**Background**

We are a toy maker that moulds and assembles its own products. Our shops want a radio-controlled wheeled toy excavator: a site vehicle with a cab and a digging arm. A child of six or more drives it up to a heap of dry sand, scoops, and carries the load to a toy truck. We plan 50,000 a year.

**Goals**

- It obeys our existing 40 MHz transmitter, which sends six on/off commands: forward, back, left, right, arm up, arm down. Without a signal it stops.
- It drives at 0.4 m/s or more on a hard floor, climbs 1 in 10, turns round within a 1.5 m circle and clears a 15 mm door threshold.
- The arm scoops 50 g of dry sand from the floor and carries it over an 80 mm truck side. A full lift takes under 2 s, and the arm stays up with the power off.
- It survives 100 N of a child's weight on any one wheel, and a 10 N push up or down on the bucket.
- From a metre away it reads as a real site machine, with hydraulic lines, rails, steps and lamps.

**Constraints**

- Nominal size is 450 × 160 × 200 mm (length, width, height). With the arm folded and the wheels straight it fits a carton of 530 × 180 × 210 mm inside. Mass with cells is at most 1.2 kg.
- It runs on 6 V from the AA cells that families buy. A reversed cell must do no harm. The battery cover needs a tool, and its screw cannot get lost (EN 71-1, EN IEC 62115).
- It is used indoors and on dry ground. Sand must stay out of the gears.
- Our largest moulding press closes with 200 t, and we have no paint line. Assembly is by hand with power screwdrivers.
- Production cost is at most €13, without transmitter and carton.

**Design reasoning**

**Six commands, and what they leave over**

The transmitter settles the layout first. Drive, steering and arm use up all six commands, so a turning upper body would have no channel. It would also need a bearing ring and a fourth motor, which €13 does not invite. I fix the cab to the chassis and hang the arm in front. One motor lifts the boom; the child sets stick and bucket by hand, and friction holds them.

Steering could be a hinge in the middle of the vehicle. That splits the long mouldings in two and takes motor leads across a moving joint. I keep one rigid tub and turn the front wheels on kingpins. Tub and body are then single mouldings. The tub's shadow is about 200 cm²; at 35 MPa in the cavity it needs about 70 t, well inside the press.

Wheelbase is 166 mm and track 125 mm. Steering gears, battery bay and rear drive lie one behind the other along the tub, with the receiver over the bay. Tyres of 88 mm put the tub's floor at 21 mm.

**Driving**

I want about 0.5 m/s. A size-260 motor at 8,000 rpm through 72:1 turns the wheels at 111 rpm, and 276 mm a turn makes 0.51 m/s. The ratio is three stages of 36:12 and one of 32:12. A 1 in 10 slope asks 1.0 N from a 1.05 kg loaded toy and rolling perhaps 0.3 N more: 0.06 N m at the axle. The motor's 2.5 mN m gives about 0.12 N m after gear losses.

A differential would help in turns, but cost decides for a plain 4 mm hexagon rod of cold-drawn C45 steel. A nylon sleeve at each end carries the wheel and runs in an acetal bush. In a tight turn the rear tyres scrub.

The front wheels turn 20° each way. A size-130 motor works through three spur stages and a rack on the track rod, 56:1 in all, and stalls at lock. A coil spring centres the wheels when the motor is off: 5 N at centre, 6.4 N at lock, on a 10 mm steering arm. At lock that arm stands at 9.4 mm, so the spring takes 0.06 N m of the roughly 0.1 N m the stalled motor gives, so not much is left for tyre scrub at a standstill. Reaching lock there, and returning, is to be tested; if either fails, spring and motor must change. The spring's cage slides 1 mm each way for trim and is clamped from below.

**Lifting, holding, and a child's hand**

With the arm opened, 50 g at 0.25 m asks 0.12 N m. The arm's own weight brings that to an estimated 0.31 N m. Moving the boom by its visible rams is tempting, but a size-130 motor measures 20 × 15 mm and the barrels are 8 mm. The rams stay dummies and a gearbox in the body drives a toothed sector at the boom's root.

The ratio is 36 × 3 × 3.33 × 5 = 1,800:1. That gives 27°/s, so the 42° of travel takes 1.6 s. The first stage is a worm with a lead angle of 4.8°. Greased friction of 0.1 corresponds to 5.7°, so it holds with the power off. Spur gears alone would let the arm sink.

But a worm that holds also resists the child. A 10 N push at 0.25 m is 2.5 N m, or 104 N at the sector's 24 mm radius. On a 0.8-module tooth 6 mm wide that means about 72 MPa, more than these plastics stand. So a cone clutch sits before the last stage. Its spring presses with 28 N: 28 × 0.1 × 7.5 mm / sin 12° is about 0.1 N m, or 0.5 N m at the boom. Tooth stress falls to about 15 MPa there and 22 MPa on the clutch wheel, whose 0.5-module teeth, 3 mm wide, carry 10 N, and the motor can run on at the end stops.

At the stick's pivot, two O-rings squeezed from 2 to 1.5 mm give the friction. The bucket is held by an O-ring that grips its ram's rod, and a piston in that ram ends its stroke.

**Fifty thousand of each**

At this volume nearly everything is injection moulded.

- ABS makes the housings, arm and hubs. It takes tapping screws and solvent cement, and walls of 1.6 to 2 mm suit it.
- Rails and mirrors are polypropylene, because they get bent. PP does not cement, so they have barbed pegs.
- Most gears are acetal; the motor pinions, the worm, the boom's output pinion and the axle's gear are nylon. One cluster gear serves six places in three gear trains, so one tool fills them all.
- Knuckles are glass-filled nylon. Tyres are PVC halves, screwed together through the hub's ears.
- Ram rods and pipes are moulded in silver ABS, since we cannot paint.

Where mould halves shut on each other the faces lean 3.2°. Gear pins, kingpins, boom pin, motors, switch, screws and O-rings are bought.

**Power and wires**

Four AA cells lie side by side under the body. Moulded shoulders keep a reversed cell off the plus leaf, and a MOSFET on the board blocks reversed polarity. The door's necked M3 screw is kept in it by a washer and enters a brass insert. The supply has a 2.5 mm pitch plug and the other leads 2.0 mm, so the supply's plug enters no other socket. Resettable fuses guard the supply, the drive and the steering. The aerial leaves through the hood. Four dummy hoses snap into clips along the boom.

**Putting it together**

Contacts, switch, steering and front axle go into the tub from above, then the rear drive as a finished unit, then the board. The boom's gearbox is closed on the bench and screwed inside the body, and the body is screwed to the tub from below. Deck, cab and trim follow. The arm is built apart and pinned in, then come the lift rams, fenders and wheels. For service, four screws from below release the body with arm, deck and trim still on it, and its leads unplug from the board. The boom gearbox's screws lie behind the right fender, which has to come off first.

**Check against the brief**

- Six commands, stop without signal: met; all motor bridges switch off. That the decoder reads our transmitter's code is to be tested.
- Speed 0.4 m/s: met, 0.51 m/s.
- Slope 1 in 10: met for torque. Grip is to be tested, since perhaps only 35% of the weight rests on the driven axle. That asks a friction of about 0.36; with less, weight must move back.
- Turning circle 1.5 m: 166 / tan 20° is 456 mm to the rear axle's middle and about 1.2 m across the folded arm's path, or 1.3 m with the arm opened. Scrub will widen it; to be tested.
- Threshold 15 mm: missed at a square edge. The belly clears it, with 18.8 mm under the head of the trim screw. But the front wheels carry perhaps 6.5 N and need about 7 N of push to climb it, while the stalled motor gives 0.23 N m / 44 mm, or 5 N. A ramped threshold is to be tested. More gearing alone would only spin the rear tyres, which carry about 3.5 N, and driven front wheels alone would stall the motor. Is a ramp enough, or do we pay for both, with their grip still to be tested?
- Scooping 50 g from the floor: the opened arm reaches it and the clutch has margin. The friction of clutch and O-rings is to be tested.
- Truck side 80 mm: met for height. With the boom up the bucket stays above about 98 mm however stick and bucket are set. But the lift tips it by 42°, so the child must first lean its mouth about 20° the other way; whether 50 g stays in is to be tested.
- Lift under 2 s: met, 1.6 s. Staying up unpowered: to be tested. The worm holds at a friction of 0.1, but near 0.08 it would begin to turn back and have to be thicker.
- 100 N on a wheel: to be tested. The front axle cap sees about 17 MPa, which ABS bears, but the screws that hold the body down over it are loaded too, and their pull has to be worked out. At the rear, a steel rod that reached only 11.6 mm into each sleeve would leave 100 N × 23.5 mm to an 8 mm sleeve with a 3.2 mm bore, or 48 MPa. That is close to what moist nylon bears. So the rod reaches 27.6 mm into each sleeve, which leaves 100 N × 7.5 mm, or about 15 MPa. The rod itself bends under 100 N × 29 mm at the bush, up to about 440 MPa; cold-drawn C45 yields only above 500 MPa.
- 10 N on the bucket: met for the gear teeth, with 22 MPa where acetal yields at about 60 MPa; the arm's stops are to be tested.
- Looks: met, with rams, hoses, rails, ladders and lamps all in view.
- Carton: met, about 475 × 161 × 188 mm. Nominal size: missed by about 25 mm in length, which the folded arm takes, by 12 mm in height and by 1 mm in width. Taking 25 mm off the boom would cost reach: may the size stay, as it fits the carton?
- Mass 1.2 kg: about 1.0 kg, an estimate to be weighed.
- 6 V from AA cells: met. An AA cell may be as short as 49.2 mm. Contact leaves of 0.3 mm strip, 49.5 mm apart, would not both touch it, and would press a 50.3 mm cell with only about 0.3 N. So the strip is 0.5 mm thick, which gives a leaf about 2.8 N/mm, and facing leaves are bent to stand 48.0 mm apart when free. The shortest cell moves each by 0.58 mm and is pressed with about 1.6 N, a 50.3 mm cell with about 3 N. A bridge between the shoulders holds each plus leaf back, about 0.4 mm behind them. The model shows all leaves as a 50.3 mm cell presses them. Reversed cell, tool and captive screw: met. The tests of EN 71-1 and EN IEC 62115 are still to be done.
- Sand: missed at the boom's last pinion and sector, which run open in the slot. They need a shroud, and room for it has to be found under the boom. The gearcases have overlapping edges but no seals, and the hood's vents and the gaps beside the track rod are open; to be tested. The steering's rack and pinion are open at the sides behind those gaps, which need covers.
- Press and paint limits: met. Hand assembly: to be tried; the press fits also need hand presses.
- €13: not costed; parts and labour must be priced before release. The shared gears, the plain rear axle, the dummy rams and the hand-set joints serve it.

The model that follows still has the open sector and rack. They hold up its release, and so do the tests, the price and the answers on threshold and length.

design.py (build123d, millimetres) builds the pieces and their assembly, and ends with product, the parts list, where each made piece names the folder of its shop programs. Its other words: bodies: what moves as one, the first standing still; joins: how the copies of a body hold; joints: a tree, each at 0 in the pose drawn; flexible: thin and springy; stops: copies that meet at the end of a range; loops: pins that close a linkage; couples: gears, screws, belts and cables; rolls: how it runs on the floor; springs: their two ends; cables: drawn only; order: each copy with the way it comes from, and how far; show: about six seconds of the product at work; along: threaded on before the wire is fixed; window: a spring in windows of both bodies; digs: goes into the ground; yearly: how many are made in a year; spec: the ratings, loads, sizes and flows of such a product; drives: what moves each axis; tools: tool points with their payload. Part 1 of 4:

FILE: design.py
"""Radio-controlled wheeled toy excavator. X points to its right, Y forward, Z up; the origin lies on the floor under the front axle."""

import math
from functools import cache

from build123d import *


UP, DOWN, RIGHT, LEFT, AHEAD, BEHIND = (0, 0, 1), (0, 0, -1), (1, 0, 0), (-1, 0, 0), (0, 1, 0), (0, -1, 0)
SIDES = (1, -1)  # right, left

# Mouldings and fastenings
WALL, THIN, RIB = 2, 1.6, 1.2
DRAFT, FINE, SHUT = 1, 0.6, 3.2  # degrees, on walls, on ribs, posts and bores, and where a mould's halves shut on each other
COVE, THIN_COVE = WALL / 2, THIN / 2  # radii of the inside corners between walls
SLOT_PLAY, GATE_ROOM = 0.8, 0.6  # along a slot that takes up the scatter between two mouldings, and over a gate's scar
PLAY, TIGHT, GLUE_GAP = 0.2, 0.05, 0.1  # on the diameter of running, pressed and cemented fits
PILOT, CLEAR, BOSS, WELL, REGISTER = 2.15, 2.9, 5.4, 5.6, 4.2  # for 2.6 tapping screws, and the spigot on a boss that locates a shell
PEG, PEG_DEPTH, BARB = 2.2, 3, 2.5  # holes that take the trim, and the barbs of the rails behind them
SUNK_HEAD = 5  # of a countersunk 2.6 screw
LEAD_IN, PINION_LEAD_IN = 0.4, 0.25  # at the mouths of holes and lips that are entered blind

# Running gear
WHEELBASE, TRACK, AXLE_Z = 166, 125, 44
TYRE_R, TYRE_HALF, LUGS, TREAD_RIBS = 44, 16.5, 12, 72
HUB_R, HUB_FLOOR, HUB_SEAT, HUB_FACE, HUB_EAR = 21, 7.5, 2.5, 9.5, 8.8  # heights from the tyre's middle plane
TYRE_SCREW_R, TYRE_SCREWS = 28, 3
STUB, STUB_TIP, STUB_STEP = 6.4, 5, 7
DRIVE_HEX, AXLE_HEX, AXLE_HALF, JOURNAL, BUSH = 7, 4, 55, 8, 11
SLEEVE_START, BUSH_FLANGE = 27.4, (29, 30.4)
KINGPIN_X, KINGPIN, STEER_ARM, STEER_LOCK = 56, 3, 10, 20
BEAM_Z, BEAM_TOP, CAP_Z, ROD_TOP, BEAM_SCREW_X = 36.8, 39.3, 48.7, 42.5, 12
BEAM_PLAN = [(34, 7), (KINGPIN_X + 4.2, 4.2, 4), (KINGPIN_X + 4.2, -4.2, 4), (34, -7), (34, -14), (27, -14), (27, -7)]
ROD_TRAVEL = STEER_ARM * math.sin(math.radians(STEER_LOCK))
RACK_TOP, RACK_HALF, CAP_RIB = 43.5, 8, 12
CAGE_AT, CAGE_FLOOR, WINDOW, FINGER, TRIM = (14, -11.3, 36.7), 33.2, 14, 1.8, 1  # the centring spring's cage, which slides that far each way to trim
CENTRING_WIRE, CENTRING_OUTER = 0.45, 5  # 5 N at centre and 6.4 N at lock

# Tub and body
HALF, FLOOR, TAIL_FLOOR, SEAM, NOSE, TAIL = 33, 21, 30, 63.5, 12, -250
TUB_PLAN = [(-HALF, NOSE, 2.5), (-HALF, TAIL, 3.5), (HALF, TAIL, 3.5), (HALF, NOSE, 2.5)]
KEEL = [(20, 100), (20, 38), (0, FLOOR), (-178, FLOOR), (-188, TAIL_FLOOR, COVE), (-241, TAIL_FLOOR), (-241.5, 38, COVE), (-256, 49), (-256, 100)]
BUMPER_PLAN = [(-54, -227), (-54, -258), (-35, -268), (35, -268), (54, -258), (54, -227)]
BUMPER_LOW, BUMPER_EDGE = 46, 60.5
BODY_SCREWS = [(-24, 0, 68), (24, 0, 68), (-14, -235, 94), (14, -235, 94)]
DECK_Z, STEP_Z, RAMP_Y, CAB_FRONT, CAB_REAR = 88, 99.5, -130, -88, -147.5
FRONT_TOP, RIBBED_TOP, HOOD_TOP, HOOD_LEAN = 107, 111, 126, 2
HOOD_KNEE, HOOD_END, HOOD_SEAM_X, HOOD_SEAM_Y = (-178, HOOD_TOP), (-242, 112), 27, -174
FRONT_SIDE = [(NOSE, SEAM), (-7, 99, 4), (-15, 101.5, 3), (-18, FRONT_TOP, 3), (-60, FRONT_TOP, 3), (-63, RIBBED_TOP, 3), (-87, RIBBED_TOP, 3), (-87.6, SEAM)]
SADDLE_SIDE = [(-80, SEAM), (-80, DECK_Z - WALL), (RAMP_Y - 0.6, DECK_Z - WALL), (-148.4, STEP_Z - WALL - 0.3), (-152.5, STEP_Z - WALL - 0.3), (-152.5, SEAM)]
HOOD_SIDE = [(-147.7, SEAM), (-148.4, HOOD_TOP, 4), (*HOOD_KNEE, 20), (*HOOD_END, 4), (TAIL, SEAM)]
FENDER_SCREWS, FENDER_SEAT, FENDER_FACE, FENDER_EDGE = [(-19, 95.5), (-54.5, 100.5), (-52, 71)], 41.5, 47, 80.5
GUARD = [(-6, 92), (-34.7, 88), (-52.3, 50.5)]
LAMP_AT, LAMP_TONGUE = (-42, 98.5), (3.6, 11.5, 6)
HOOD_RAIL_X, HOOD_RAIL_POSTS = 23.5, (-188.5, -212.5, -236.5)
HANDLE_PEGS = [(-235, 86.5), (-237, 69.5)]
EXHAUST_AT, INTAKE_AT, ANTENNA_AT, STACK, STACK_SEAT = (0, -204.5), (-16, -158), (-8.5, -166), 6, 1.7
EXHAUST_MOUTH = 32.4
GRILLE, GRILLE_PEGS = [(-23.5, 65.5), (23.5, 65.5), (20.5, 100, 3), (-20.5, 100, 3)], [(-19.5, 70), (19.5, 70), (-17, 96), (17, 96)]
HOSE_BLOCK_Y, HOSES_X, HOSE = -55, (-7.5, -3.5, 3.5, 7.5), 1.8

# Deck and cab
DECK_PLAN = [(50, CAB_FRONT, 4), (57, -92, 4), (63, RAMP_Y), (66.5, CAB_REAR), (67, -178, 2)]
DECK_SCREWS, DECK_SKIRT = [(-22, -110), (22, -110)], 6
RAIL_CORNER, RAIL_RETURN, RAIL_SKEW, RAIL_POSTS, RAIL_HEIGHTS, RAIL_MIDDLE = (63.3, -174), 41, 5.8, (23, 47.2, 67.3), (31, 26.5, 26.5), 15
HOOP_X, HOOP_Y = (42.5, 52.5), -93.5
LADDER_X, LADDER_Y, LADDER_WIDTH, LADDER_TOP, LADDER_HEIGHT = 54.5, -109.5, 18, 81.5, 42
STEP_BOX, STEP_BOX_WALL, STEP_BOX_LOW, LADDER_HOOK = (50.5, -96, -122), 2.3, 42, 14  # its face and ends
CAB_HALF, CAB_LEAN, CAB_TOP, EAVES = 38.5, 4.3, 161, 166.7
CAB_SIDE = [(CAB_FRONT, DECK_Z), (CAB_FRONT - 0.4, 114), (-95, CAB_TOP), (-145, CAB_TOP), (CAB_REAR - 0.1, DECK_Z)]
MIRROR_PEGS, MIRROR_PEG, ROOF_PEGS = [(-100, 154), (-94.8, 123)], 1.9, [(-22, -120), (22, -120)]
CAB_TABS, TAB_WIDTH, TAB, CATCH, CATCH_WIDTH = (-103.5, -114.5), 9, 1.5, 0.8, 3.6
WHEEL_AT, WHEEL_TILT, SEAT_PEGS = (0, -101, 118), 14, [(-6, -122), (6, -122)]

# Battery bay, switch and board
CELL_D, CELL_L, CELL_PITCH, BAY_Y, CELL_Z = 14.3, 50.3, 14.6, -118.3, 31
CELLS_Y = [BAY_Y + (1.5 - k) * CELL_PITCH for k in range(4)]
BAY_HALF, BAY_LENGTH, BAY_ROOF = 29.9, 59.2, 38.4  # four AA cells, IEC LR6
CONTACT_X, CONTACT_Z, STRIP, LEAF = 20, 46, 0.5, 6
BRIDGES = [(1, BAY_Y + CELL_PITCH), (-1, BAY_Y), (1, BAY_Y - CELL_PITCH)]
DOOR_TABS, DOOR_SCREW, DOOR_HOLE, DOOR_BOSS, DOOR_TOP, NAIL_NOTCH = (-25.5, 25.5), (18, -154), 3.2, 8, 23.6, (10, 4.5)
LOCK_LENGTH, LOCK_THREAD, LOCK_NECK, LOCK_HEAD, INSERT, RETAINER = 12, 4.5, 2.2, 5.6, 4, (2.4, 6)  # the door's M3 screw, its brass insert, and the washer on its neck that keeps it in the door
SHOULDER_X, PIP_ROOM = 24.1, 6.6  # only a cell's pip reaches past the shoulders to a plus leaf
SWITCH_AT, SWITCH_HOLES, SWITCH_SEAT = (16, -197), 7.5, 38.5
BOARD_AT, BOARD_SIZE, BOARD_HOLES = (0, -123, 53), (54, 46), [(x, y) for x in (-8, 8) for y in (-19, 19)]

# Gears, greased. In a gearbox their axes lie along Z and the output at the origin
FINE_MODULE, COARSE_MODULE, SHIFT, BACKLASH, GEAR_PIN = 0.5, 0.8, 0.25, 0.06, 2
PINION, WHEEL, CLUTCH_WHEEL, AXLE_WHEEL, SECTOR = 12, 36, 40, 32, 60
FACE, CLUSTER, LEVEL, GEAR_HUB, GATE_R = 3, 6.8, 3.5, 7.2, 2.9
PIN_STARTS, PIN_SPAN = (-4.5, -3, 3.4), 16  # the gears' steel pins, level by level
MOTOR_BOSS, SMALL_MOTOR_HOLES, BIG_MOTOR_HOLES, MOTOR_THREAD, M2_CLEAR = 6, [(-6, 0), (6, 0)], [(0, -8.5), (0, 8.5)], 3.2, 2.2  # faces of the sizes 130 and 260, tapped M2
STAGE = FINE_MODULE * (PINION + WHEEL) / 2
WORM_R, WORM_LEAD, WORM_LENGTH = 3, math.pi * FINE_MODULE, 9
WORM_PINS = [FINE_MODULE * (PINION + CLUTCH_WHEEL) / 2 + k * STAGE for k in (1, 0)]
WORM_Y, WORM_Z, SMALL_MOTOR_X = FINE_MODULE * WHEEL / 2 + WORM_R, FACE / 2, WORM_PINS[0] + 9
WORM_CASE = [(-13, -13, 12.9), (61.2, -13, 4), (61.2, 21.8, 2.3), (6.5, 21.8, 6), (-13, 5.9, 12.5)]
CASE_FLOOR, CASE_ROOF, CASE_PAD, CASE_SCREWS, CASE_MOUNTS = -8.8, 12.9, -10.7, [(12, 14.5), (42, -4)], [(12, 14.5), (22, 14.5)]
CASE_COVE = 0.5  # the inside corners round a motor's can
CASE_PADS, CASE_PEGS, CASE_PEG, COLLAR, COLLAR_END = [(-5, 4.5), (48, 5), (48, 18)], [(17, 18.8), (23.5, 6)], 3, 16, 16.7
CLUTCH_Z, CLUTCH_WEB, CONE_START, CONE_END, CONE_R, CONE_ANGLE, OUTPUT_END, OUTPUT_JOURNAL = 7.3, 9.2, 9.7, 12.3, 7.25, 12, 23.3, 12
SPRING_WIRE, SPRING_OUTER, SPRING_SEAT, SPRING_TOP = 0.9, 6.4, -3, 7.7  # of the boom's clutch
SPINDLE, SPINDLE_TIP, SPINDLE_GROOVE, SPINDLE_KNURL, CIRCLIP, WASHER = 3, -8.3, 2.3, (18.5, 22.5), 0.6, 0.5
SPINDLE_PROFILE = [(0, SPINDLE_TIP), (SPINDLE / 2 - 0.3, SPINDLE_TIP), (SPINDLE / 2, SPINDLE_TIP + 0.6), (SPINDLE / 2, OUTPUT_END), (2.6, OUTPUT_END), (2.6, OUTPUT_END + 1.2, 0.4), (0, OUTPUT_END + 1.2)]
GROOVE_SPAN = (SPRING_SEAT - WASHER - CIRCLIP - 0.1, SPRING_SEAT - WASHER)
STEER_PINS, STEER_MOTOR_X, STEER_MOTOR_Z = [(k * STAGE, 0) for k in (2, 1, 0)], 3 * STAGE, 8.6
STEER_CASE, STEER_SCREWS, STEER_RIM = [(-11.9, -13.8, 3), (52.1, -13.8, 3), (52.1, 13.8, 3), (-11.9, 13.8, 3)], [(6, -11.5), (6, 11.5), (49, 0)], 17
FINAL_STAGE = COARSE_MODULE * (PINION + AXLE_WHEEL) / 2
DRIVE_PINS = [(FINAL_STAGE * math.cos(math.radians(40)) + k * STAGE, FINAL_STAGE * math.sin(math.radians(40))) for k in (2, 1, 0)]
BIG_MOTOR_AT, BIG_MOTOR_Z = (DRIVE_PINS[0][0] + STAGE, DRIVE_PINS[0][1]), -2
DRIVE_CASE = [(-16.3, -16.3, 16), (11, -16.3, 10), (25, -3.5, 6), (61.5, -3.5, 5), (61.5, 26.5, 5), (1, 26.5, 8), (-16.3, 8, 14)]
DRIVE_SCREWS, DRIVE_FLOOR, DRIVE_RIM, DRIVE_SHELVES, SHELF_Z, DRIVE_X = [(19, -3.5), (3, 19.5), (31.5, 23)], -1.2, 17, (24, 51), 22.3, -1.8

# Arm; places are (y, z)
BOOM_PIVOT, STICK_PIVOT, BUCKET_PIVOT = (-22, 88), (159, 137), (127.5, 67.5)
BOOM_RAM_FOOT, BOOM_RAM_HEAD, STICK_RAM_FOOT, STICK_RAM_HEAD = (16, 67.2), (44, 149), (67, 176), (181, 160.5)
BUCKET_RAM_FOOT, BUCKET_RAM_HEAD, ROCKER_PIVOT, LINK_PIVOT = (193, 131.5), (141, 50), (135.5, 70.5), (126, 48.5)
BOOM_RANGE, STICK_RANGE, BUCKET_RANGE = [-9, 33], [-10, 65], [-14, 60]
BOOM_SIDE = [(-42.5, 87.8, 14.4), (-21.8, 67.5, 14.4), (38, 128, 42), (149, 127.3), (151, 150.3), (38.5, 171.2, 42)]
BOOM_HALF, BOOM_TAPER, BOOM_PIN, SLOT_HALF, SLOT_END = 17.5, 1.8, 4, 18.8, -37.3
SLOT_SILL, STOP_X, LOWER_STOP, UPPER_STOP = 84, (13.7, 17.7), 85, -33.3  # pads at both ends of the slot meet the boom's flanks
CHEEK_LOW = 81  # of the body's two cheeks, which carry the boom's pin
CHEEK_EDGE = [(UPPER_STOP, FRONT_TOP - WALL), (UPPER_STOP + 1.2, 86), (-26, CHEEK_LOW)]
BOOM_LUG, BOOM_CHEEK = [(55, 163), (82, 159), (66.8, 184.5, 4.2)], [(147, 125.6), (168.5, 125.6, 11), (168.5, 148.6, 11), (147, 148.6)]
BOOM_SCREWS = [(-19.5, 99.5), (18, 130), (72, 146), (132, 140)]
CLIPS = [(-7, 124), (28, 160), (129, 154)]  # on the boom's back
STICK_SIDE = [(184.5, 153, 4), (176, 156.5, 4), (161.5, 144), (119.8, 69, 6), (130, 57, 4), (138.5, 65, 5), (177, 130, 25)]
STICK_HEEL = [(165, 146), (174, 127.8), (198.4, 127.8, 3.7), (181.8, 168.3, 3.9)]
STICK_HALF, CHEEK, STICK_SCREWS = 9.5, 10.4, [(177, 149), (147, 98)]
CORD, RING_SQUEEZED, STICK_RING, STICK_HUB, SPIGOT, SPIGOT_END = 2, 1.5, 10, 18.4, 4.6, 13.7  # O-rings that hold the stick by friction
SEAL_CORD, SEAL_SEAT, SEAL_SPAN, VENT_X = 1.5, 6.4, (59.4, 61.2), 11  # an O-ring that grips the rod of the bucket's ram, and so holds the bucket
BUCKET_SIDE = [(123.5, 100), (121.5, 35.5, 19.5), (83.3, 35.5, 19.5), (75, 100)]
BUCKET_MOUTH = [(135, 61.5), (83.5, 80.5), (77, 94), (60, 94), (60, 20), (135, 20)]
BUCKET_EAR = [(131.6, 71.1, 3.5), (119.5, 70.5, 1), (119.5, 60), (115, 44.5), (130, 44.7, 3.5), (129.3, 59, 12)]
BUCKET_HALF, BUCKET_TEETH, EAR_IN, EAR_OUT = 30, 5, 11.3, 14
PIN, PIN_LENGTH, EYE, EYE_WIDTH, FORK, RAM_X, LUG_GAP = 3, 13.5, 7, 8, 4.3, 23, 4.15
PIN_PROFILE = [(0, -PIN_LENGTH), (PIN / 2 - 0.3, -PIN_LENGTH), (PIN / 2, 0.6 - PIN_LENGTH), (PIN / 2, 0), (2.6, 0), (2.6, 1.3, 0.7), (0, 1.8)]
LINK_KNURL, RAM_KNURL = (-8.3, -4.5), (-12.9, -10.3)  # where a pin bites into its seat
BARREL, BARREL_START, BARREL_END, PLUG, PLUG_END, RAM_ROD = 7.8, 6, 62.5, 5.8, 9, 4
PIPE_Y, PIPE_PEGS, PIPE_CLIPS, PIPE_JOG = 6.2, (14.5, 53.5), (14.5, 28, 41.5), 48
PORT, PORT_HEX, FITTING_HALF, SOCKET_Z, SOCKET_REACH, SOCKET_DEPTH = (1, 9), 2.4, 2, 1.7, 6, 3.5  # the hoses' fitting on a pipe's post
ROD_LENGTH, PISTON_D, PISTON_LENGTH, PISTON_HEAD = 68, 5.1, 2.2, 1.66
BARREL_BORE = [(BARREL_START, PLUG), (PLUG_END, PLUG), (BARREL_END - 3, RAM_ROD + 0.6), (BARREL_END - 3, RAM_ROD + PLAY), (BARREL_END, RAM_ROD + PLAY)]
MESH_ANGLE = 246  # from the boom's pivot to its pinion


# ---------------------------------------------------------------- geometry
def tan(degrees):
    return math.tan(math.radians(degrees))


def polar(radius, degrees, about=(0, 0)):
    return about[0] + radius * math.cos(math.radians(degrees)), about[1] + radius * math.sin(math.radians(degrees))


def bearing(a, b):
    return math.degrees(math.atan2(b[1] - a[1], b[0] - a[0]))


def swung(point, about, degrees):
    return polar(math.dist(point, about), bearing(about, point) + degrees, about)


def route(corners, closed):
    """Lines and arcs through (point, radius) pairs."""
    count, turns, edges = len(corners), [], []
    for k, (p, radius) in enumerate(corners):
        if not radius:
            turns.append((p, None, p))
            continue
        a, b = ((corners[(k + step) % count][0] - p).normalized() for step in (-1, 1))
        half = math.radians(a.get_angle(b)) / 2
        turns.append((p + a * radius / math.tan(half), p + (a + b).normalized() * radius * (1 / math.sin(half) - 1), p + b * radius / math.tan(half)))
    for k, (start, middle, end) in enumerate(turns):
        if middle is not None:
            edges.append(Edge.make_three_point_arc(start, middle, end))
        if closed or k < count - 1:
            edges.append(Edge.make_line(end, turns[(k + 1) % count][0]))
    return Wire(edges)


def winding(points):
    return math.copysign(1, sum(a[0] * b[1] - a[1] * b[0] for a, b in zip(points, points[1:] + points[:1])))


def outline(points, height=0, plane=Plane.XY):
    """A sketch through corners (x, y) or (x, y, radius), at a height over a plane."""
    points = points if winding(points) > 0 else points[::-1]
    return Face(route([(plane.from_local_coords((x, y, height)), sum(radius)) for x, y, *radius in points], True))


def inset(points, by):
    """The same corners, with every side moved inward."""
    way, moved = winding(points), []
    for k, (x, y, *radius) in enumerate(points):
        a, b = (Vector(x, y) - Vector(*points[k - 1][:2])).normalized(), (Vector(*points[(k + 1) % len(points)][:2]) - Vector(x, y)).normalized()
        step = Vector(-a.Y - b.Y, a.X + b.X) * (way * by / (1 + a.dot(b)))
        moved.append((x + step.X, y + step.Y, *(max(r - math.copysign(1, way * a.cross(b).Z) * by, 0.2) for r in radius)))
    return moved


def rect(x0, x1, y0, y1, *radius):
    return [(x0, y0, *radius), (x1, y0, *radius), (x1, y1, *radius), (x0, y1, *radius)]


def both_sides(half):
    return half + [(-x, *rest) for x, *rest in half[::-1]]


def hexagon(flats, at=(0, 0)):
    return [polar(flats / math.sqrt(3), 60 * k, at) for k in range(6)]


def pad(points, start, end, draft=0, plane=Plane.XY):
    """The outline drawn from one height to another; with draft it narrows on the way."""
    if not draft:
        return Solid.extrude(outline(points, start, plane), plane.z_dir * (end - start))
    ends = outline(points, start, plane), outline(inset(points, abs(end - start) * tan(draft)), end, plane)
    return Solid.make_loft([face.outer_wire() for face in ends], ruled=True)


def opening(points, low, top):
    """A notch whose outline holds at its top. It widens downward, so that the steel which forms it shuts at an angle."""
    return pad(inset(points, (low - top) * tan(SHUT)), low, top, SHUT)


def post(at, start, end, d, draft=0, plane=Plane.XY):
    """A round post or bore; d holds at its end, and with draft it is wider at its start."""
    base = Plane(plane.from_local_coords((*at, start)), x_dir=plane.x_dir, z_dir=plane.z_dir * math.copysign(1, end - start))
    length = abs(end - start)
    return Solid.make_cone(d / 2 + length * tan(draft), d / 2, length, base) if draft else Solid.make_cylinder(d / 2, length, base)


def bore(at, mouth, bottom, d=PILOT, plane=Plane.XY):
    """A cored hole; d holds at its mouth."""
    return post(at, mouth, bottom, d - 2 * abs(bottom - mouth) * tan(FINE), FINE, plane)


def slot(at, toward, start, end, d, plane=Plane.XY):
    """An oblong hole of that width, which points toward another place."""
    way = bearing(at, toward)
    ends = [[polar(d / 2, angle + turn, polar(SLOT_PLAY / 2, angle, at)) for turn in (-90, 0, 90)] for angle in (way, way + 180)]
    face = Face(Wire([edge for k, arc in enumerate(ends) for edge in (Edge.make_three_point_arc(*arc), Edge.make_line(arc[2], ends[k - 1][0]))]))
    return Solid.extrude(face.moved(plane.location * Pos(0, 0, start)), plane.z_dir * (end - start))


def creases(solid, way):
    """The sharp edges of a solid: its outside corners (1) or its inside ones (-1)."""
    seen, found = {}, []
    for face in solid.faces():
        for edge in face.edges():
            normal = face.normal_at(edge.position_at(0.5))
            if edge in seen and way * normal.cross(seen[edge]).dot(edge.tangent_at(0.5)) > 0.3:
                found.append(edge)
            seen[edge] = normal
    return found


def coved(room, radius, mouth):
    """A hollow with all its corners rounded, but those of its mouth, which faces that way."""
    room = room.solid()
    rim = room.faces().sort_by(Axis((0, 0, 0), mouth))[-1].edges()
    return room.fillet(radius, [edge for edge in creases(room, 1) if edge not in rim])


def rooted(walls, plan, floor, way, radius):
    """Walls that stand that way from a patch of their floor, with all inside corners rounded."""
    solid = pad(plan, floor - way, floor).fuse(*walls).solid()
    return solid.fillet(radius, creases(solid, -1))


def eased(points, radius):
    """The same corners, none of them tighter than that radius."""
    return [(x, y, max([radius, *given])) for x, y, *given in points]


def lead_in(at, mouth, way, d, plane=Plane.XY):
    """The chamfer of a hole that runs that way from its mouth."""
    return post(at, mouth, mouth + way * LEAD_IN, d, 45, plane)


def lip(points, start, end):
    """A locating lip along the inside of an outline; its outer edge is chamfered at the end."""
    knee = end - math.copysign(LEAD_IN, end - start)
    return pad(points, start, knee).fuse(pad(points, knee, end, 45)).cut(pad(inset(points, RIB), start, end))


def countersink(at, face, way, plane=Plane.XY):
    """The seat of a countersunk screw that goes that way through a wall."""
    return post(at, face, face + way * (SUNK_HEAD - CLEAR) / 2, CLEAR, 45, plane).fuse(post(at, face, face + way * 3, CLEAR, plane=plane))


def bar(points, d, bend=0):
    """A round bar through points in space."""
    path = route([(Vector(p), bend if 0 < k < len(points) - 1 else 0) for k, p in enumerate(points)], False)
    start = Plane(points[0], z_dir=Vector(points[1]) - Vector(points[0]))
    return Solid.sweep(Face(Wire.make_circle(d / 2, start)), path) if len(points) > 2 else Solid.make_cylinder(d / 2, path.length, start)


def ring(points, width, start, end, plane=Plane.XY):
    """A bead or groove that runs along the inside of an outline."""
    return Solid.extrude(Face(outline(points, start, plane).outer_wire(), [outline(inset(points, width), start, plane).outer_wire()]), plane.z_dir * (end - start))


def relief(points, low, high, wall, way=RIGHT, width=0):
    """A panel, or a bead of that width round it, between two heights over a leaning wall. Its sides run the way that the steel leaves."""
    face = Face(outline(points, 0, wall).outer_wire(), [outline(inset(points, width), 0, wall).outer_wire()] if width else [])
    step = Vector(way) / wall.z_dir.dot(Vector(way))
    return Solid.extrude(face.moved(Location(step * low)), step * (high - low))


def pair(solids):
    """These solids on the right side, and their mirror images on the left."""
    return [*solids, *(solid.mirror(Plane.YZ) for solid in solids)]


def cut(solids):
    add(solids, mode=Mode.SUBTRACT)


def leaning(half, height, degrees):
    """The plane of a right side wall that leans inward; its coordinates are (y, z)."""
    return Plane((half + height * tan(degrees), 0, 0), x_dir=(0, 1, 0), z_dir=(1, 0, tan(degrees)))


def taper(half, height, degrees):
    """All that lies between two such walls."""
    return pad(both_sides([(half + (height - z) * tan(degrees), z) for z in (10, 200)]), -100, 300, plane=Plane.XZ)


def across(points, half=90):
    """A side view (y, z), drawn right across."""
    return pad(points, -half, half, plane=Plane.YZ)


def hood_z(y):
    return min(HOOD_TOP, HOOD_TOP + (y - HOOD_KNEE[0]) * (HOOD_END[1] - HOOD_TOP) / (HOOD_END[0] - HOOD_KNEE[0]))


def deck_z(y):
    return DECK_Z if y > RAMP_Y else STEP_Z


def rocker_end(bucket_angle):
    """Where the bucket's ram ends when the bucket is turned by that angle."""
    link = swung(LINK_PIVOT, BUCKET_PIVOT, bucket_angle)
    a, b, c = math.dist(ROCKER_PIVOT, BUCKET_RAM_HEAD), math.dist(LINK_PIVOT, BUCKET_RAM_HEAD), math.dist(ROCKER_PIVOT, link)
    return polar(a, bearing(ROCKER_PIVOT, link) + math.degrees(math.acos((a * a + c * c - b * b) / (2 * a * c))), ROCKER_PIVOT)


# The bucket's ram is its stop: a piston screwed to the rod runs between the foot and a shoulder
BUCKET_ROD = round(math.dist(BUCKET_RAM_FOOT, rocker_end(BUCKET_RANGE[1])) - PLUG_END - PISTON_LENGTH - PISTON_HEAD - 0.05, 1)
PISTON_STOP = round(math.dist(BUCKET_RAM_FOOT, rocker_end(BUCKET_RANGE[0])) - BUCKET_ROD + 0.05, 1)
GLAND_BORE = [*BARREL_BORE[:2], (PISTON_STOP, PISTON_D + PLAY), (PISTON_STOP, RAM_ROD + PLAY), (SEAL_SPAN[0], RAM_ROD + 0.6), (SEAL_SPAN[0], SEAL_SEAT), (BARREL_END - 0.3, SEAL_SEAT), (BARREL_END, SEAL_SEAT + 0.4)]
HOOD_WALL, CAB_WALL = leaning(HALF, SEAM, HOOD_LEAN), leaning(CAB_HALF, DECK_Z, CAB_LEAN)
HOOD_SLOPE = Plane((0, *HOOD_KNEE), x_dir=(1, 0, 0), z_dir=(0, HOOD_END[1] - HOOD_TOP, HOOD_KNEE[0] - HOOD_END[0]))
TAIL_LEAN = (HOOD_END[0] - TAIL) / (HOOD_END[1] - SEAM)
BOOM_PINION = polar(COARSE_MODULE * (PINION + SECTOR) / 2, MESH_ANGLE, BOOM_PIVOT)
BOOM_BOX = Plane((HALF - WALL - 0.19 + CASE_PAD, *BOOM_PINION), x_dir=(0, -1, 0), z_dir=(-1, 0, 0))
STEER_BOX = Plane((-13, -18, 27), x_dir=(0, -1, 0), z_dir=(0, 0, 1))
DRIVE_BOX = Plane((DRIVE_X, -WHEELBASE, AXLE_Z), x_dir=(0, -1, 0), z_dir=(-1, 0, 0))
BOOM_MOUNTS, BOOM_PEGS = ([tuple(BOOM_BOX.from_local_coords(at))[1:] for at in places] for places in (CASE_MOUNTS, CASE_PEGS))
DRIVE_MOUNTS = [(DRIVE_X - SHELF_Z, -WHEELBASE - u) for u in DRIVE_SHELVES]
CONTACTS_AT = [(side * CONTACT_X, y) for side, y in BRIDGES + [(-1, CELLS_Y[0]), (-1, CELLS_Y[3])]]
BOARD_POSTS = [(BOARD_AT[0] + x, BOARD_AT[1] + y) for x, y in BOARD_HOLES]
SWITCH_POSTS = [(SWITCH_AT[0] + way * SWITCH_HOLES, SWITCH_AT[1]) for way in (-1, 1)]
RAIL_FEET = [polar(along, 90 + RAIL_SKEW, RAIL_CORNER) for along in RAIL_POSTS] + [RAIL_CORNER, (RAIL_RETURN, RAIL_CORNER[1])]
BAY_PLAN = rect(-BAY_HALF, BAY_HALF, BAY_Y - BAY_LENGTH / 2, BAY_Y + BAY_LENGTH / 2)
BAY_FRONT = BAY_Y + BAY_LENGTH / 2


# ---------------------------------------------------------------- tub, body, cab
def axle_saddles():
    """Side views of the open saddles in the tub's walls, for the rear bush and the front axle."""
    half, flare = BUSH / 2 + 0.05, (68 - BEAM_Z) * tan(SHUT)
    rear = [(-WHEELBASE + way * (half + rise * tan(SHUT)), AXLE_Z + rise, *radius) for way, rise, *radius in ((-1, 24), (-1, -half, half - 0.12), (1, -half, half - 0.12), (1, 24))]
    return rear, [(-14.2, BEAM_Z), (7.2, BEAM_Z), (7.2 + flare, 68), (-14.2 - flare, 68)]


def axle_slots():
    return [pad(side, HALF - 4, HALF + 4, plane=Plane.YZ) & taper(HALF + 0.5, BEAM_Z, -SHUT) for side in axle_saddles()]


def door_notches():
    return [opening(rect(x - 3.2, x + 3.2, BAY_FRONT - 1, BAY_FRONT + THIN + 0.3), FLOOR - 1, FLOOR + WALL + 1.8) for x in DOOR_TABS]


def door_plan():
    x, y = DOOR_SCREW
    rear = BAY_Y - BAY_LENGTH / 2 - 0.9
    return [(-BAY_HALF, BAY_FRONT + 0.9), (-BAY_HALF, rear), (x - 4.5, rear), (x - 4.5, y - 4.5, 4), (x + 4.5, y - 4.5, 4), (x + 4.5, rear), (BAY_HALF, rear), (BAY_HALF, BAY_FRONT + 0.9)]


def steering_case():
    """The steering gears' case, which is part of the tub's floor. Returns its fence, what else to add and what to cut."""
    floor = FLOOR + 1 - STEER_BOX.origin.Z
    under_rod = pad(rect(-20, -3.5, -20, 20), BEAM_Z - PLAY - STEER_BOX.origin.Z, STEER_RIM + 1)
    fence = pad(inset(STEER_CASE, -0.25), floor, STEER_RIM, FINE).cut(pad(inset(STEER_CASE, THIN), STEER_RIM, floor, FINE), under_rod)
    web = pad(rect(-0.9, 0.9, -17, -12.5), floor, STEER_RIM, 0.5)
    posts = [post(at, floor, k * LEVEL - PLAY, 4.4, DRAFT) for k, at in enumerate(STEER_PINS)] + [post(at, floor, STEER_RIM, BOSS, FINE) for at in STEER_SCREWS]
    holes = [solid for k, at in enumerate(STEER_PINS) for solid in pin_seat(at, k * LEVEL - PLAY, PIN_STARTS[k] - 0.1)] + [bore(at, STEER_RIM, STEER_RIM - 10) for at in STEER_SCREWS]
    return STEER_BOX.location * fence, *([STEER_BOX.location * solid for solid in solids] for solids in ([web, *posts], holes))


def boom_saddle():
    """A ribbed wall whose notch takes the collar of the boom's gearbox, next to its pinion."""
    (y, z), half, x = BOOM_PINION, COLLAR / 2 + 0.1, BOOM_BOX.origin.X - COLLAR_END + 0.1
    notch = [(y - half - 1.2, z + 5), (y - half, z + 1.5), (y - half, z - half, half - 0.01), (y + half, z - half, half - 0.01), (y + half, z + 1.5), (y + half + 1.2, z + 5)]
    wall = pad(rect(x - 0.3, x + 2.1, y - 12, y + 12), FLOOR + 1, z + 4, 0.5) - across(notch)
    return [wall, *(pad(rect(-0.3, x + 8, y + way * 10 - 0.8, y + way * 10 + 0.8), FLOOR + 1, AXLE_Z - 1, FINE) for way in (-1, 1))]


def polarity_marks():
    """Each cell's outline with a plus and a minus, sunk into the bay's roof."""
    marks = []
    for side, y in zip(SIDES * 2, CELLS_Y):
        signs = [rect(side * x - 2.5, side * x + 2.5, y - 0.5, y + 0.5) for x in (-9.5, 9.5)] + [rect(side * 9.5 - 0.5, side * 9.5 + 0.5, y - 2.5, y + 2.5), rect(side * 14.6, side * 17, y - 2, y + 2)]
        marks += [ring(rect(-15, 15, y - 5, y + 5), 0.8, BAY_ROOF - 1, BAY_ROOF + 0.4), *(pad(sign, BAY_ROOF - 1, BAY_ROOF + 0.4) for sign in signs)]
    return marks


def plus_shoulders():
    """A reversed cell stops on their cheeks, while their bridge holds the leaf back."""
    roof, low, solids = BAY_ROOF + THIN, CELL_Z - 6, []
    ramp = pad(both_sides([(SHOULDER_X + 2, low), (SHOULDER_X - 1, low + 3)]), 0, 200, plane=Plane.XZ)
    for side, y in zip(SIDES * 2, CELLS_Y):
        solids += [pad(rect(side * SHOULDER_X, side * (BAY_HALF + 0.5), y + way * PIP_ROOM / 2, y + way * (PIP_ROOM / 2 + 1.4)), roof, low, FINE) - ramp for way in (-1, 1)]
        solids.append(pad(rect(side * SHOULDER_X, side * (CELL_L / 2 + 0.1), y - PIP_ROOM / 2 - 0.5, y + PIP_ROOM / 2 + 0.5), roof, CELL_Z + 3.2, FINE))
    return solids


def bumper(wall):
    plan, crown = inset(BUMPER_PLAN, wall), [(-HALF - 1, -227), (-HALF - 1, TAIL + 1), (-HALF + 3, TAIL - 1), (HALF - 3, TAIL - 1), (HALF + 1, TAIL + 1), (HALF + 1, -227)]
    skirt = pad(plan, BUMPER_LOW - 1, BUMPER_EDGE - wall, DRAFT) if wall else pad(plan, BUMPER_EDGE, BUMPER_LOW, DRAFT)
    low = inset(plan, (BUMPER_EDGE - wall - BUMPER_LOW + 1) * tan(DRAFT)) if wall else plan
    return skirt.fuse(Solid.make_loft([outline(low, BUMPER_EDGE - wall).outer_wire(), outline(inset(crown, wall * 1.5), SEAM - wall).outer_wire()], ruled=True))


def make_tub():
    hull = pad(TUB_PLAN, SEAM, FLOOR, DRAFT) & across(KEEL)
    inside, roof, bay_rear = FLOOR + 1, BAY_ROOF + THIN, BAY_Y - BAY_LENGTH / 2
    bay = pad(rect(-HALF, HALF, bay_rear - THIN - 0.2, BAY_FRONT + THIN + 0.2), inside, roof, FINE)
    room = (pad([corner[:2] for corner in inset(TUB_PLAN, WALL - 0.02)], SEAM + 1, FLOOR, DRAFT) & across(inset(KEEL, WALL))) - bay
    (fence, case, case_holes), (cage_x, cage_y, _) = steering_case(), CAGE_AT
    ribs = [pad(rect(x - 0.7, x + 0.7, -270, TAIL + 1.5), SEAM, BUMPER_LOW + 1, FINE) for x in (-24, 0, 24)]  # under the bumper
    notch = rect(-NAIL_NOTCH[0] / 2, NAIL_NOTCH[0] / 2, bay_rear + 0.4 - NAIL_NOTCH[1], bay_rear + 0.4, 1)
    with BuildPart() as tub:
        add(bumper(0))
        cut(coved((bumper(WALL + 0.2) - hull).cut(*ribs), COVE, DOWN))
        rear = Plane((0, BUMPER_PLAN[2][1] + BUMPER_EDGE * tan(DRAFT), 0), x_dir=(1, 0, 0), z_dir=(0, -1, -tan(DRAFT)))
        add(relief(both_sides([(28, SEAM), (28, 55), (12, 55), (12, 50.5)]), -0.5, 0.5, rear, BEHIND) & across(rect(-270, -260, 40, BUMPER_EDGE)))
        cut(pair([relief(rect(13, 33, 44, 49.5), -0.4, 1, rear, BEHIND)]))
        corner = Plane((*BUMPER_PLAN[3], BUMPER_EDGE), x_dir=Vector(BUMPER_PLAN[4]) - Vector(BUMPER_PLAN[3]), z_dir=(10, -19, 0))
        add(pair([pad(rect(2, 14, -7.5, 0), -0.6, 0.4, plane=corner)]))  # tail lamps
        add(hull)
        cut(coved(room, COVE, UP))
        # Battery bay, wells, posts and ribs
        add(rooted([fence, *boom_saddle()], rect(4.5 - HALF, 14, -73, -3), FLOOR + WALL, 1, THIN_COVE))
        add([post((x, y), inside if y > -180 else TAIL_FLOOR + 1, z, WELL + 2.6, FINE) & across(KEEL) for x, y, z in BODY_SCREWS])
        posts = [((x, 0), inside, BEAM_Z) for x in (-BEAM_SCREW_X, BEAM_SCREW_X)] + [(at, TAIL_FLOOR + 1, AXLE_Z) for at in DRIVE_MOUNTS]
        posts += [(at, roof - 0.5, BOARD_AT[2]) for at in BOARD_POSTS] + [(at, roof - 0.5, CONTACT_Z) for at in CONTACTS_AT] + [(at, TAIL_FLOOR + 1, SWITCH_SEAT) for at in SWITCH_POSTS]
        add([post(at, low, top, BOSS, FINE) & hull for at, low, top in posts] + case)
        add([pad(rect(cage_x - WINDOW / 2 - TRIM, cage_x + WINDOW / 2 + TRIM, cage_y + way * (BOSS / 2 + 0.1), cage_y + way * (BOSS / 2 + 0.1 + RIB)), inside, FLOOR + WALL + 2) for way in (-1, 1)])
        add([post(DOOR_SCREW, inside, FLOOR + LOCK_LENGTH, DOOR_BOSS, FINE), post(DOOR_SCREW, inside, DOOR_TOP + THIN, DOOR_BOSS + 3.6), pad(inset(notch, -THIN), inside, DOOR_TOP + THIN)])
        add(pad(rect(DOOR_SCREW[0] - 2.5, DOOR_SCREW[0] + 2.5, DOOR_SCREW[1], bay_rear - 1), inside, FLOOR + LOCK_LENGTH, FINE))
        for y, low in ((-18, inside), (BAY_Y, roof - 0.5), (-186, TAIL_FLOOR), (-236, TAIL_FLOOR + 1)):
            add(pair([pad(rect(HALF - 5, HALF - 1.6, y - 0.9, y + 0.9), low, SEAM, 0.5), pad(rect(HALF - 4.5, HALF - WALL - 0.2, y - 0.5, y + 0.5), SEAM - 0.5, SEAM + 2.5)]))
        cut([coved(pad(BAY_PLAN, FLOOR, BAY_ROOF, FINE), THIN_COVE, DOWN), pad(door_plan(), FLOOR - 1, FLOOR + THIN), pad(notch, FLOOR - 1, DOOR_TOP), *door_notches(), *polarity_marks()])
        cut([pad(rect(way * side * start, way * side * 28.5, y - PIP_ROOM / 2, y + PIP_ROOM / 2), BAY_ROOF - 1, roof + 1) for side, y in zip(SIDES * 2, CELLS_Y) for way, start in ((1, CELL_L / 2), (-1, 23))])
        add(plus_shoulders())
        cut([post((x, y), FLOOR - 1, z - THIN, WELL, FINE) for x, y, z in BODY_SCREWS])
        cut([post((x, y), z - 3, z + 1, CLEAR) for x, y, z in BODY_SCREWS] + case_holes)
        cut(pad(rect(cage_x - TRIM - CLEAR / 2, cage_x + TRIM + CLEAR / 2, cage_y - CLEAR / 2, cage_y + CLEAR / 2, 1.4), FLOOR - 1, FLOOR + WALL + 1))
        cut([bore(at, top, max(low - 0.1, top - 10)) for at, low, top in posts])
        cut(pad(rect(BAY_HALF - 1, BAY_HALF + GATE_ROOM, BAY_Y - 3, BAY_Y + 3), FLOOR - 1, FLOOR + THIN))  # room for the scar of the door's gate
        cut([pad(rect(x - 3.2, x + 3.2, BAY_FRONT + 1, BAY_FRONT + 4), FLOOR + WALL, FLOOR + WALL + 1.5) for x in DOOR_TABS])  # flats for its hooks
        shoulder = FLOOR + LOCK_LENGTH - INSERT
        cut([post(DOOR_SCREW, FLOOR, DOOR_TOP, DOOR_BOSS + 0.4), post(DOOR_SCREW, DOOR_TOP, DOOR_TOP + WASHER + 0.1, RETAINER[1] + PLAY), post(DOOR_SCREW, DOOR_TOP, shoulder, 3.4, 3)])
        cut(post(DOOR_SCREW, shoulder, shoulder + INSERT, INSERT - TIGHT))
        cut([pad(rect(SWITCH_AT[0] - 3.4, SWITCH_AT[0] + 3.4, SWITCH_AT[1] - 1.9, SWITCH_AT[1] + 1.9), TAIL_FLOOR - 1, TAIL_FLOOR + 3), *pair(axle_slots())])
    return tub.part


def boom_slot():
    """Under the top it follows the edge of the cheeks."""
    side = [(SLOT_END, 115), (SLOT_END, FRONT_TOP - WALL), *CHEEK_EDGE, (-3.3, CHEEK_LOW), (-3, SLOT_SILL), (10, SLOT_SILL), (10, 115)]
    stops = pair([pad(rect(*STOP_X, SLOT_END - 2, UPPER_STOP), FRONT_TOP - WALL, 120), pad(rect(*STOP_X, -2.5, 11), SLOT_SILL, LOWER_STOP, SHUT)])
    return (across(side) & taper(SLOT_HALF, BOOM_PIVOT[1], -FINE)).cut(*stops)


def rounded_block(side, walls, radius):
    """A block of the body, with its edges rounded where they meet the side walls."""
    block = (across(side) & walls).solid()
    flanks = [face for face in block.faces() if abs(face.normal_at().X) > 0.9]
    return block.fillet(radius, [edge for face in flanks for edge in face.edges() if edge.center().Z > SEAM + 0.1])

def make_body():
    upright, inner = taper(HALF, SEAM, 0), taper(HALF - WALL, SEAM, FINE)
    nose_in, tail_in = eased(inset(FRONT_SIDE, WALL), COVE + 0.2), inset(HOOD_SIDE, WALL)
    front_room = [(nose_in[0][0] + 1.6, SEAM - 1), *nose_in[1:-1], (nose_in[-1][0], SEAM - 1)]
    hood_room = [(tail_in[0][0], SEAM - 1), *tail_in[1:-1], (tail_in[-1][0] - 0.5, SEAM - 1)]
    saddle_room = [(-70, SEAM - 1), (-70, DECK_Z - 2 * WALL), (RAMP_Y - 1.2, DECK_Z - 2 * WALL), (-151, STEP_Z - 2 * WALL + 0.7), (-151, SEAM - 1)]
    hood_inner = taper(HALF - WALL, SEAM, HOOD_LEAN)
    sockets = [((side * HOOD_RAIL_X, y), hood_z(y), PEG) for side in (-1, 1) for y in HOOD_RAIL_POSTS] + [(EXHAUST_AT, hood_z(EXHAUST_AT[1]) + STACK_SEAT - 0.6, STACK), (INTAKE_AT, HOOD_TOP, STACK)]
    sockets += [((x, HOSE_BLOCK_Y), FRONT_TOP - 0.6, PEG) for x in (-5.5, 5.5)]
    with BuildPart() as body:
        add([rounded_block(FRONT_SIDE, upright, 2.5), across(SADDLE_SIDE, HALF), rounded_block(HOOD_SIDE, taper(HALF, SEAM, HOOD_LEAN), 3.5)])
        fillet([edge for edge in creases(body.part, -1) if edge.center().Y > RAMP_Y or edge.center().Z > DECK_Z], COVE / 2)  # at both ends of the saddle, under the deck
        cut([coved(across(side) & walls, COVE, DOWN) for side, walls in ((front_room, inner), (saddle_room, taper(HALF - WALL, SEAM, 1)), (hood_room, hood_inner))])
        add(pad(rect(-5, 5, TAIL, TAIL + 1), SEAM, SEAM + 1.4))  # a land for the gate
        # Nose: cheeks that carry the boom, ribs, and lugs for the boom's rams
        cheek = [(UPPER_STOP, FRONT_TOP - 1), *CHEEK_EDGE, (1, CHEEK_LOW), (-7.5, 98), (-16, 100.5), (-19, FRONT_TOP - 1)]
        add(pair([across(cheek) & pad(rect(SLOT_HALF - 1, SLOT_HALF + 2.4, -60, 30), FRONT_TOP, 70, FINE)]))
        fillet([edge for edge in creases(body.part, -1) if edge.center().Y > SLOT_END and abs(edge.center().X) > SLOT_HALF + 1.5], COVE)
        slope = Plane((0, NOSE, SEAM), x_dir=(-1, 0, 0), z_dir=(0, FRONT_SIDE[1][1] - SEAM, NOSE - FRONT_SIDE[1][0]))
        add(pair([relief(rect(x - 0.8, x + 0.8, 2, 21 if x < SLOT_HALF else 35), -0.5, 0.6, slope, UP) for x in (2.5, 7.5, 11.5, 22, 27)]))
        lug = [(5, 75), (BOOM_RAM_FOOT[0] + 3.5, 70.2, 3), (BOOM_RAM_FOOT[0] + 3.6, SEAM), (NOSE - 1, SEAM)]
        add(pair([across(lug) & pad(rect(RAM_X + way * LUG_GAP, RAM_X + way * (LUG_GAP + width), 0, 30), SEAM, 80, FINE) for way, width in ((-1, 4.5), (1, 1.9))]))
        cut(boom_slot())
        # Ribbed section before the cab
        add([pad(rect(-16, 16, y - 0.6, y + 0.6), top - 0.5, top + 0.7) for top, ys in ((FRONT_TOP, range(-39, -50, -3)), (RIBBED_TOP, range(-67, -85, -3))) for y in ys])
        cut(pair([pad(rect(-84, -63, z - 0.4, z + 0.4), HALF - 0.4, HALF + 1, plane=Plane.YZ) for z in range(76, 107, 5)]))
        # Hood: lid, louvres, doors and the frame of the mesh
        add([relief(rect(-20, 20, -61, -4, 2), -0.5, 0.6, HOOD_SLOPE, UP), pad(rect(-4, 22, -173, -155, 2), HOOD_TOP - 0.5, HOOD_TOP + 0.5)])
        seam = HOOD_SEAM_X - 0.8, HOOD_SEAM_X
        cut(pair([relief(rect(*seam, -61, -4), -0.4, 1, HOOD_SLOPE, UP), pad(rect(*seam, HOOD_SEAM_Y, -152), HOOD_TOP - 0.4, HOOD_TOP + 1)]))
        cut(pad(rect(-HOOD_SEAM_X, HOOD_SEAM_X, HOOD_SEAM_Y - 0.4, HOOD_SEAM_Y + 0.4), HOOD_TOP - 0.4, HOOD_TOP + 1))
        add(pair([pad(rect(5.5, 15.5, -y - 1.2, -y + 1.2), 0.3, 1.4, 25, HOOD_SLOPE) for y in range(9, 58, 5)]))
        add([pad(rect(x, x + 1.2, -170, -158), HOOD_TOP, HOOD_TOP + 1.1) for x in range(0, 19, 3)])
        add(pair([relief([(-179, 116.5, 1.5), (-179, 95, 1.5), (-235, 95, 1.5), (-234.5, 104.5, 1.5)], -0.5, 0.7, HOOD_WALL, width=1.2)]))
        cut(pair([relief(door, -0.4, 1, HOOD_WALL, width=0.8) for door in (rect(-216.5, -193, 65.8, 91, 1), rect(-240.5, -218, 65.8, 91, 1), rect(-189, -171, 65.8, 91, 1))]))
        cut(pair([relief(rect(HOOD_SEAM_Y - 0.4, HOOD_SEAM_Y + 0.4, 93, 121), -0.4, 1, HOOD_WALL)] + [relief(rect(y - 2.5, y + 2.5, z, z + 1.2), -0.4, 1, HOOD_WALL) for y, low in ((-211, 75), (-225, 78)) for z in (low, low + 2.6, low + 5.2)]))
        add(pair([relief(rect(y - 0.9, y + 0.9, z, z + length, 0.6), -0.6, 0.8, HOOD_WALL) for y, z, length in ((-217.2, 68, 4), (-217.2, 84, 4), (-241, 68, 4), (-240.6, 83, 4), (-197, 73, 13))]))
        add(pair([relief(rect(-227.5, -220.5, 73.3, 74.9, 0.6), -0.6, 0.8, HOOD_WALL)]))
        cut(pair([pad(rect(y - 0.7, y + 0.7, 104, 119, 0.6), HALF - 6, HALF, plane=Plane.YZ) for y in (-155, -158.5, -162, -165.5, -169)]))
        cut([pad(rect(x - 1.3, x + 1.3, 71, 95, 1), -TAIL, -TAIL - 10, DRAFT, Plane.XZ) for x in (-10.5, -3.5, 3.5, 10.5)] + [post(at, -TAIL, -TAIL - 10, PEG, plane=Plane.XZ) for at in GRILLE_PEGS])
        # Bosses, sockets, and the tongues that hold the rear bushes down
        add([post((x, y), hood_z(y) - 1.5, z, BOSS, FINE) for x, y, z in BODY_SCREWS[2:]] + [post((x, y), 90, z, BOSS, FINE) & across(inset(FRONT_SIDE, 1)) for x, y, z in BODY_SCREWS[:2]])
        add([post(at, top + 0.6, top + 0.6 - PEG_DEPTH, d + 2.6) for at, top, d in sockets] + [post(at, DECK_Z - WALL - 1, DECK_Z - 10, BOSS, FINE) for at in DECK_SCREWS])
        add(pair([post(at, HALF - 0.5, FENDER_SEAT, BOSS, FINE, Plane.YZ) for at in FENDER_SCREWS] + [post(at, HALF - 2, HALF + 0.2, 4.6, plane=Plane.YZ) for at in HANDLE_PEGS]))
        tongue = pad(rect(HALF - WALL, HALF - 0.05, -WHEELBASE - BUSH, -WHEELBASE + BUSH), SEAM, AXLE_Z + 3, DRAFT) & across(inset(axle_saddles()[0], 0.15))
        add(pair([tongue - post((-WHEELBASE, AXLE_Z), 20, 40, BUSH + 0.1, plane=Plane.YZ)]))
        cut([bore((x, y), z, z + (8 if y > -180 else 14)) for x, y, z in BODY_SCREWS] + [bore(at, DECK_Z - WALL, DECK_Z - 9) for at in DECK_SCREWS])
        cut([post(at, top + 3, top - 6, d) for at, top, d in sockets] + [post(ANTENNA_AT, HOOD_TOP + 2, HOOD_TOP - 3, 2)])
        cut(pair([bore(at, FENDER_SEAT, HALF, plane=Plane.YZ) for at in FENDER_SCREWS] + [post(HANDLE_PEGS[0], HALF + 1, HALF - 4, PEG, plane=Plane.YZ)]))
        cut(pair([slot(*HANDLE_PEGS[::-1], HALF + 1, HALF - 4, PEG - 2 * TIGHT, Plane.YZ)]))  # under the handle's lower foot; it is narrower than a hole, since only its flanks grip
        cut([post(BOOM_PIVOT, -40, 40, BOOM_PIN + 0.1, plane=Plane.YZ), post(BOOM_RAM_FOOT, -30, 30, PIN - TIGHT, plane=Plane.YZ), *(countersink(at, HALF, -1, Plane.YZ) for at in BOOM_MOUNTS)])
        cut([post(at, HALF + 1, HALF - WALL - 0.5, CASE_PEG + 0.1, plane=Plane.YZ) for at in BOOM_PEGS])
    return body.part


def guard_line(offset, trim=0, *radius):
    """The mudguard's knee line, moved away from the tyre and shortened at both ends; a radius rounds the knee."""
    a, b, c = (Vector(p) for p in GUARD)
    n, m = (Vector(way.Y, -way.X).normalized() for way in (b - a, c - b))
    points = a + n * offset + (b - a).normalized() * trim, b + (n + m) * (offset / (1 + n.dot(m))), c + m * offset - (c - b).normalized() * trim
    front, knee, foot = ((p.X, p.Y) for p in points)
    return [front, (*knee, *radius), foot]


GUARD_RISE, GUARD_LEAN = ((FENDER_EDGE - HALF) * tan(angle) for angle in (FINE, SHUT))
GUARD_TRIM = (GUARD_RISE + GUARD_LEAN) / 2  # the mould's halves shut along the guard's two ends, which lean for it
GUARD_ENDS = [(HALF, GUARD_RISE, GUARD_TRIM - GUARD_LEAN), (FENDER_EDGE, 0, GUARD_TRIM)]  # x, lift and trim of the guard's root and edge


def wheel_arch():
    """The room between the right mudguard and the axle."""
    return Solid.make_loft([outline(guard_line(lift - 0.9, trim) + guard_line(trim - 12, trim)[::-1], x, Plane.YZ).outer_wire() for x, lift, trim in GUARD_ENDS], ruled=True)


def make_right_fender():
    front, knee, foot = guard_line(-1, 1.5)
    block = [front, (-13, 100.5, 3), (-29, 101.5), (-31, 106.5, 2), (-61, 106.5, 3), (-60.5, foot[1]), foot, knee]
    (y, z), (thick, wide, depth) = LAMP_AT, LAMP_TONGUE
    socket = inset(rect(y - thick / 2, y + thick / 2, z - wide / 2, z + wide / 2), -GLUE_GAP / 2)
    rim = ring(inset(block, 0.25), 2.2, FENDER_FACE - 0.5, FENDER_FACE + 1.4, Plane.YZ) & pad([(-8, 97), (-8, 110), (-65, 110), (-65, foot[1]), (-57, foot[1]), (-57, 97)], 0, 60, plane=Plane.YZ)
    with BuildPart() as fender:
        add(pad(block, HALF, FENDER_FACE, DRAFT, Plane.YZ))
        cut(coved(pad(eased(inset(block, THIN), 1.2), HALF - 0.01, FENDER_FACE - THIN, DRAFT, Plane.YZ), THIN_COVE, LEFT))
        loft([outline(guard_line(lift, trim) + guard_line(lift - 1.8, trim, COVE)[::-1], x, Plane.YZ) for x, lift, trim in GUARD_ENDS], ruled=True)
        front, knee, foot = guard_line(-2.6, GUARD_RISE)
        add(pad([*guard_line(-1.2, GUARD_RISE), foot, (*guard_line(-4.5)[1], 16), front], FENDER_EDGE - THIN, FENDER_EDGE, plane=Plane.YZ) & wheel_arch())
        add(rim - pad(rect(y - 2.3, y + 2.3, 90, 110), 0, 60, plane=Plane.YZ))
        add([post(at, FENDER_FACE - 1, FENDER_SEAT, WELL + more, FINE, Plane.YZ) for at, more in zip(FENDER_SCREWS, (3.4, 4.8, 2.4))])
        add(pad(inset(socket, -RIB - 0.1), FENDER_FACE - 1, FENDER_FACE - depth, FINE, Plane.YZ) & pad(inset(block, 0.8), HALF, FENDER_FACE, plane=Plane.YZ))
        cut([post(at, FENDER_FACE + 2, FENDER_SEAT + THIN, WELL, FINE, Plane.YZ) for at in FENDER_SCREWS])
        cut([post(at, FENDER_SEAT - 1, FENDER_FACE, CLEAR, plane=Plane.YZ) for at in FENDER_SCREWS])
        cut(pad(socket, FENDER_FACE, FENDER_FACE - depth - 0.1, FINE, Plane.YZ))
    return fender.part


def make_left_fender():
    with BuildPart() as fender:
        add(make_right_fender())
        mirror(about=Plane.YZ, mode=Mode.REPLACE)
    return fender.part


def make_lamp():
    """It faces +Z, and its tongue points to -X."""
    thick, wide, depth = LAMP_TONGUE
    with BuildPart() as lamp:
        add([pad(rect(6, 23, -8.5, 8.5, 1), -1.2, 1.2), pad(rect(0, 8.5, -7.5, 7.5), -2, 2)])
        add(ring(rect(8, 21, -6.5, 6.5, 1), 1.2, 1, 2.4))
        add(pad([(-6.5, 0), (-6, -6.5, 4.5), (6, -6.5, 4.5), (6.5, 0)], 7, 22, plane=Plane.YZ) & pad(rect(8, 21, -9, 9), -1, -9, 8))
        add([pad([(-7.2, 0), (-6.7, -7.2, 5), (6.7, -7.2, 5), (7.2, 0)], x - 0.5, x + 0.5, plane=Plane.YZ) for x in (10.5, 12.5, 14.5, 16.5, 18.5)])
        cut(pad(rect(10.3, 18.7, -4.2, 4.2, 1), 2, -4, 10))
        add(pad(rect(-wide / 2, wide / 2, -thick / 2, thick / 2), 0, -depth, FINE, Plane.YZ))
    return lamp.part


def deck_layer(top, bottom):
    """What lies between two depths under the deck's tread."""
    line = lambda depth: [(-80, DECK_Z - depth), (RAMP_Y - depth * 0.3, DECK_Z - depth), (CAB_REAR - depth * 0.3, STEP_Z - depth), (-190, STEP_Z - depth)]
    return across(line(top) + line(bottom)[::-1])


def deck_plan():
    return both_sides(DECK_PLAN + [(HALF - 0.5, -178), (HALF - 0.5, CAB_REAR - 0.1)])
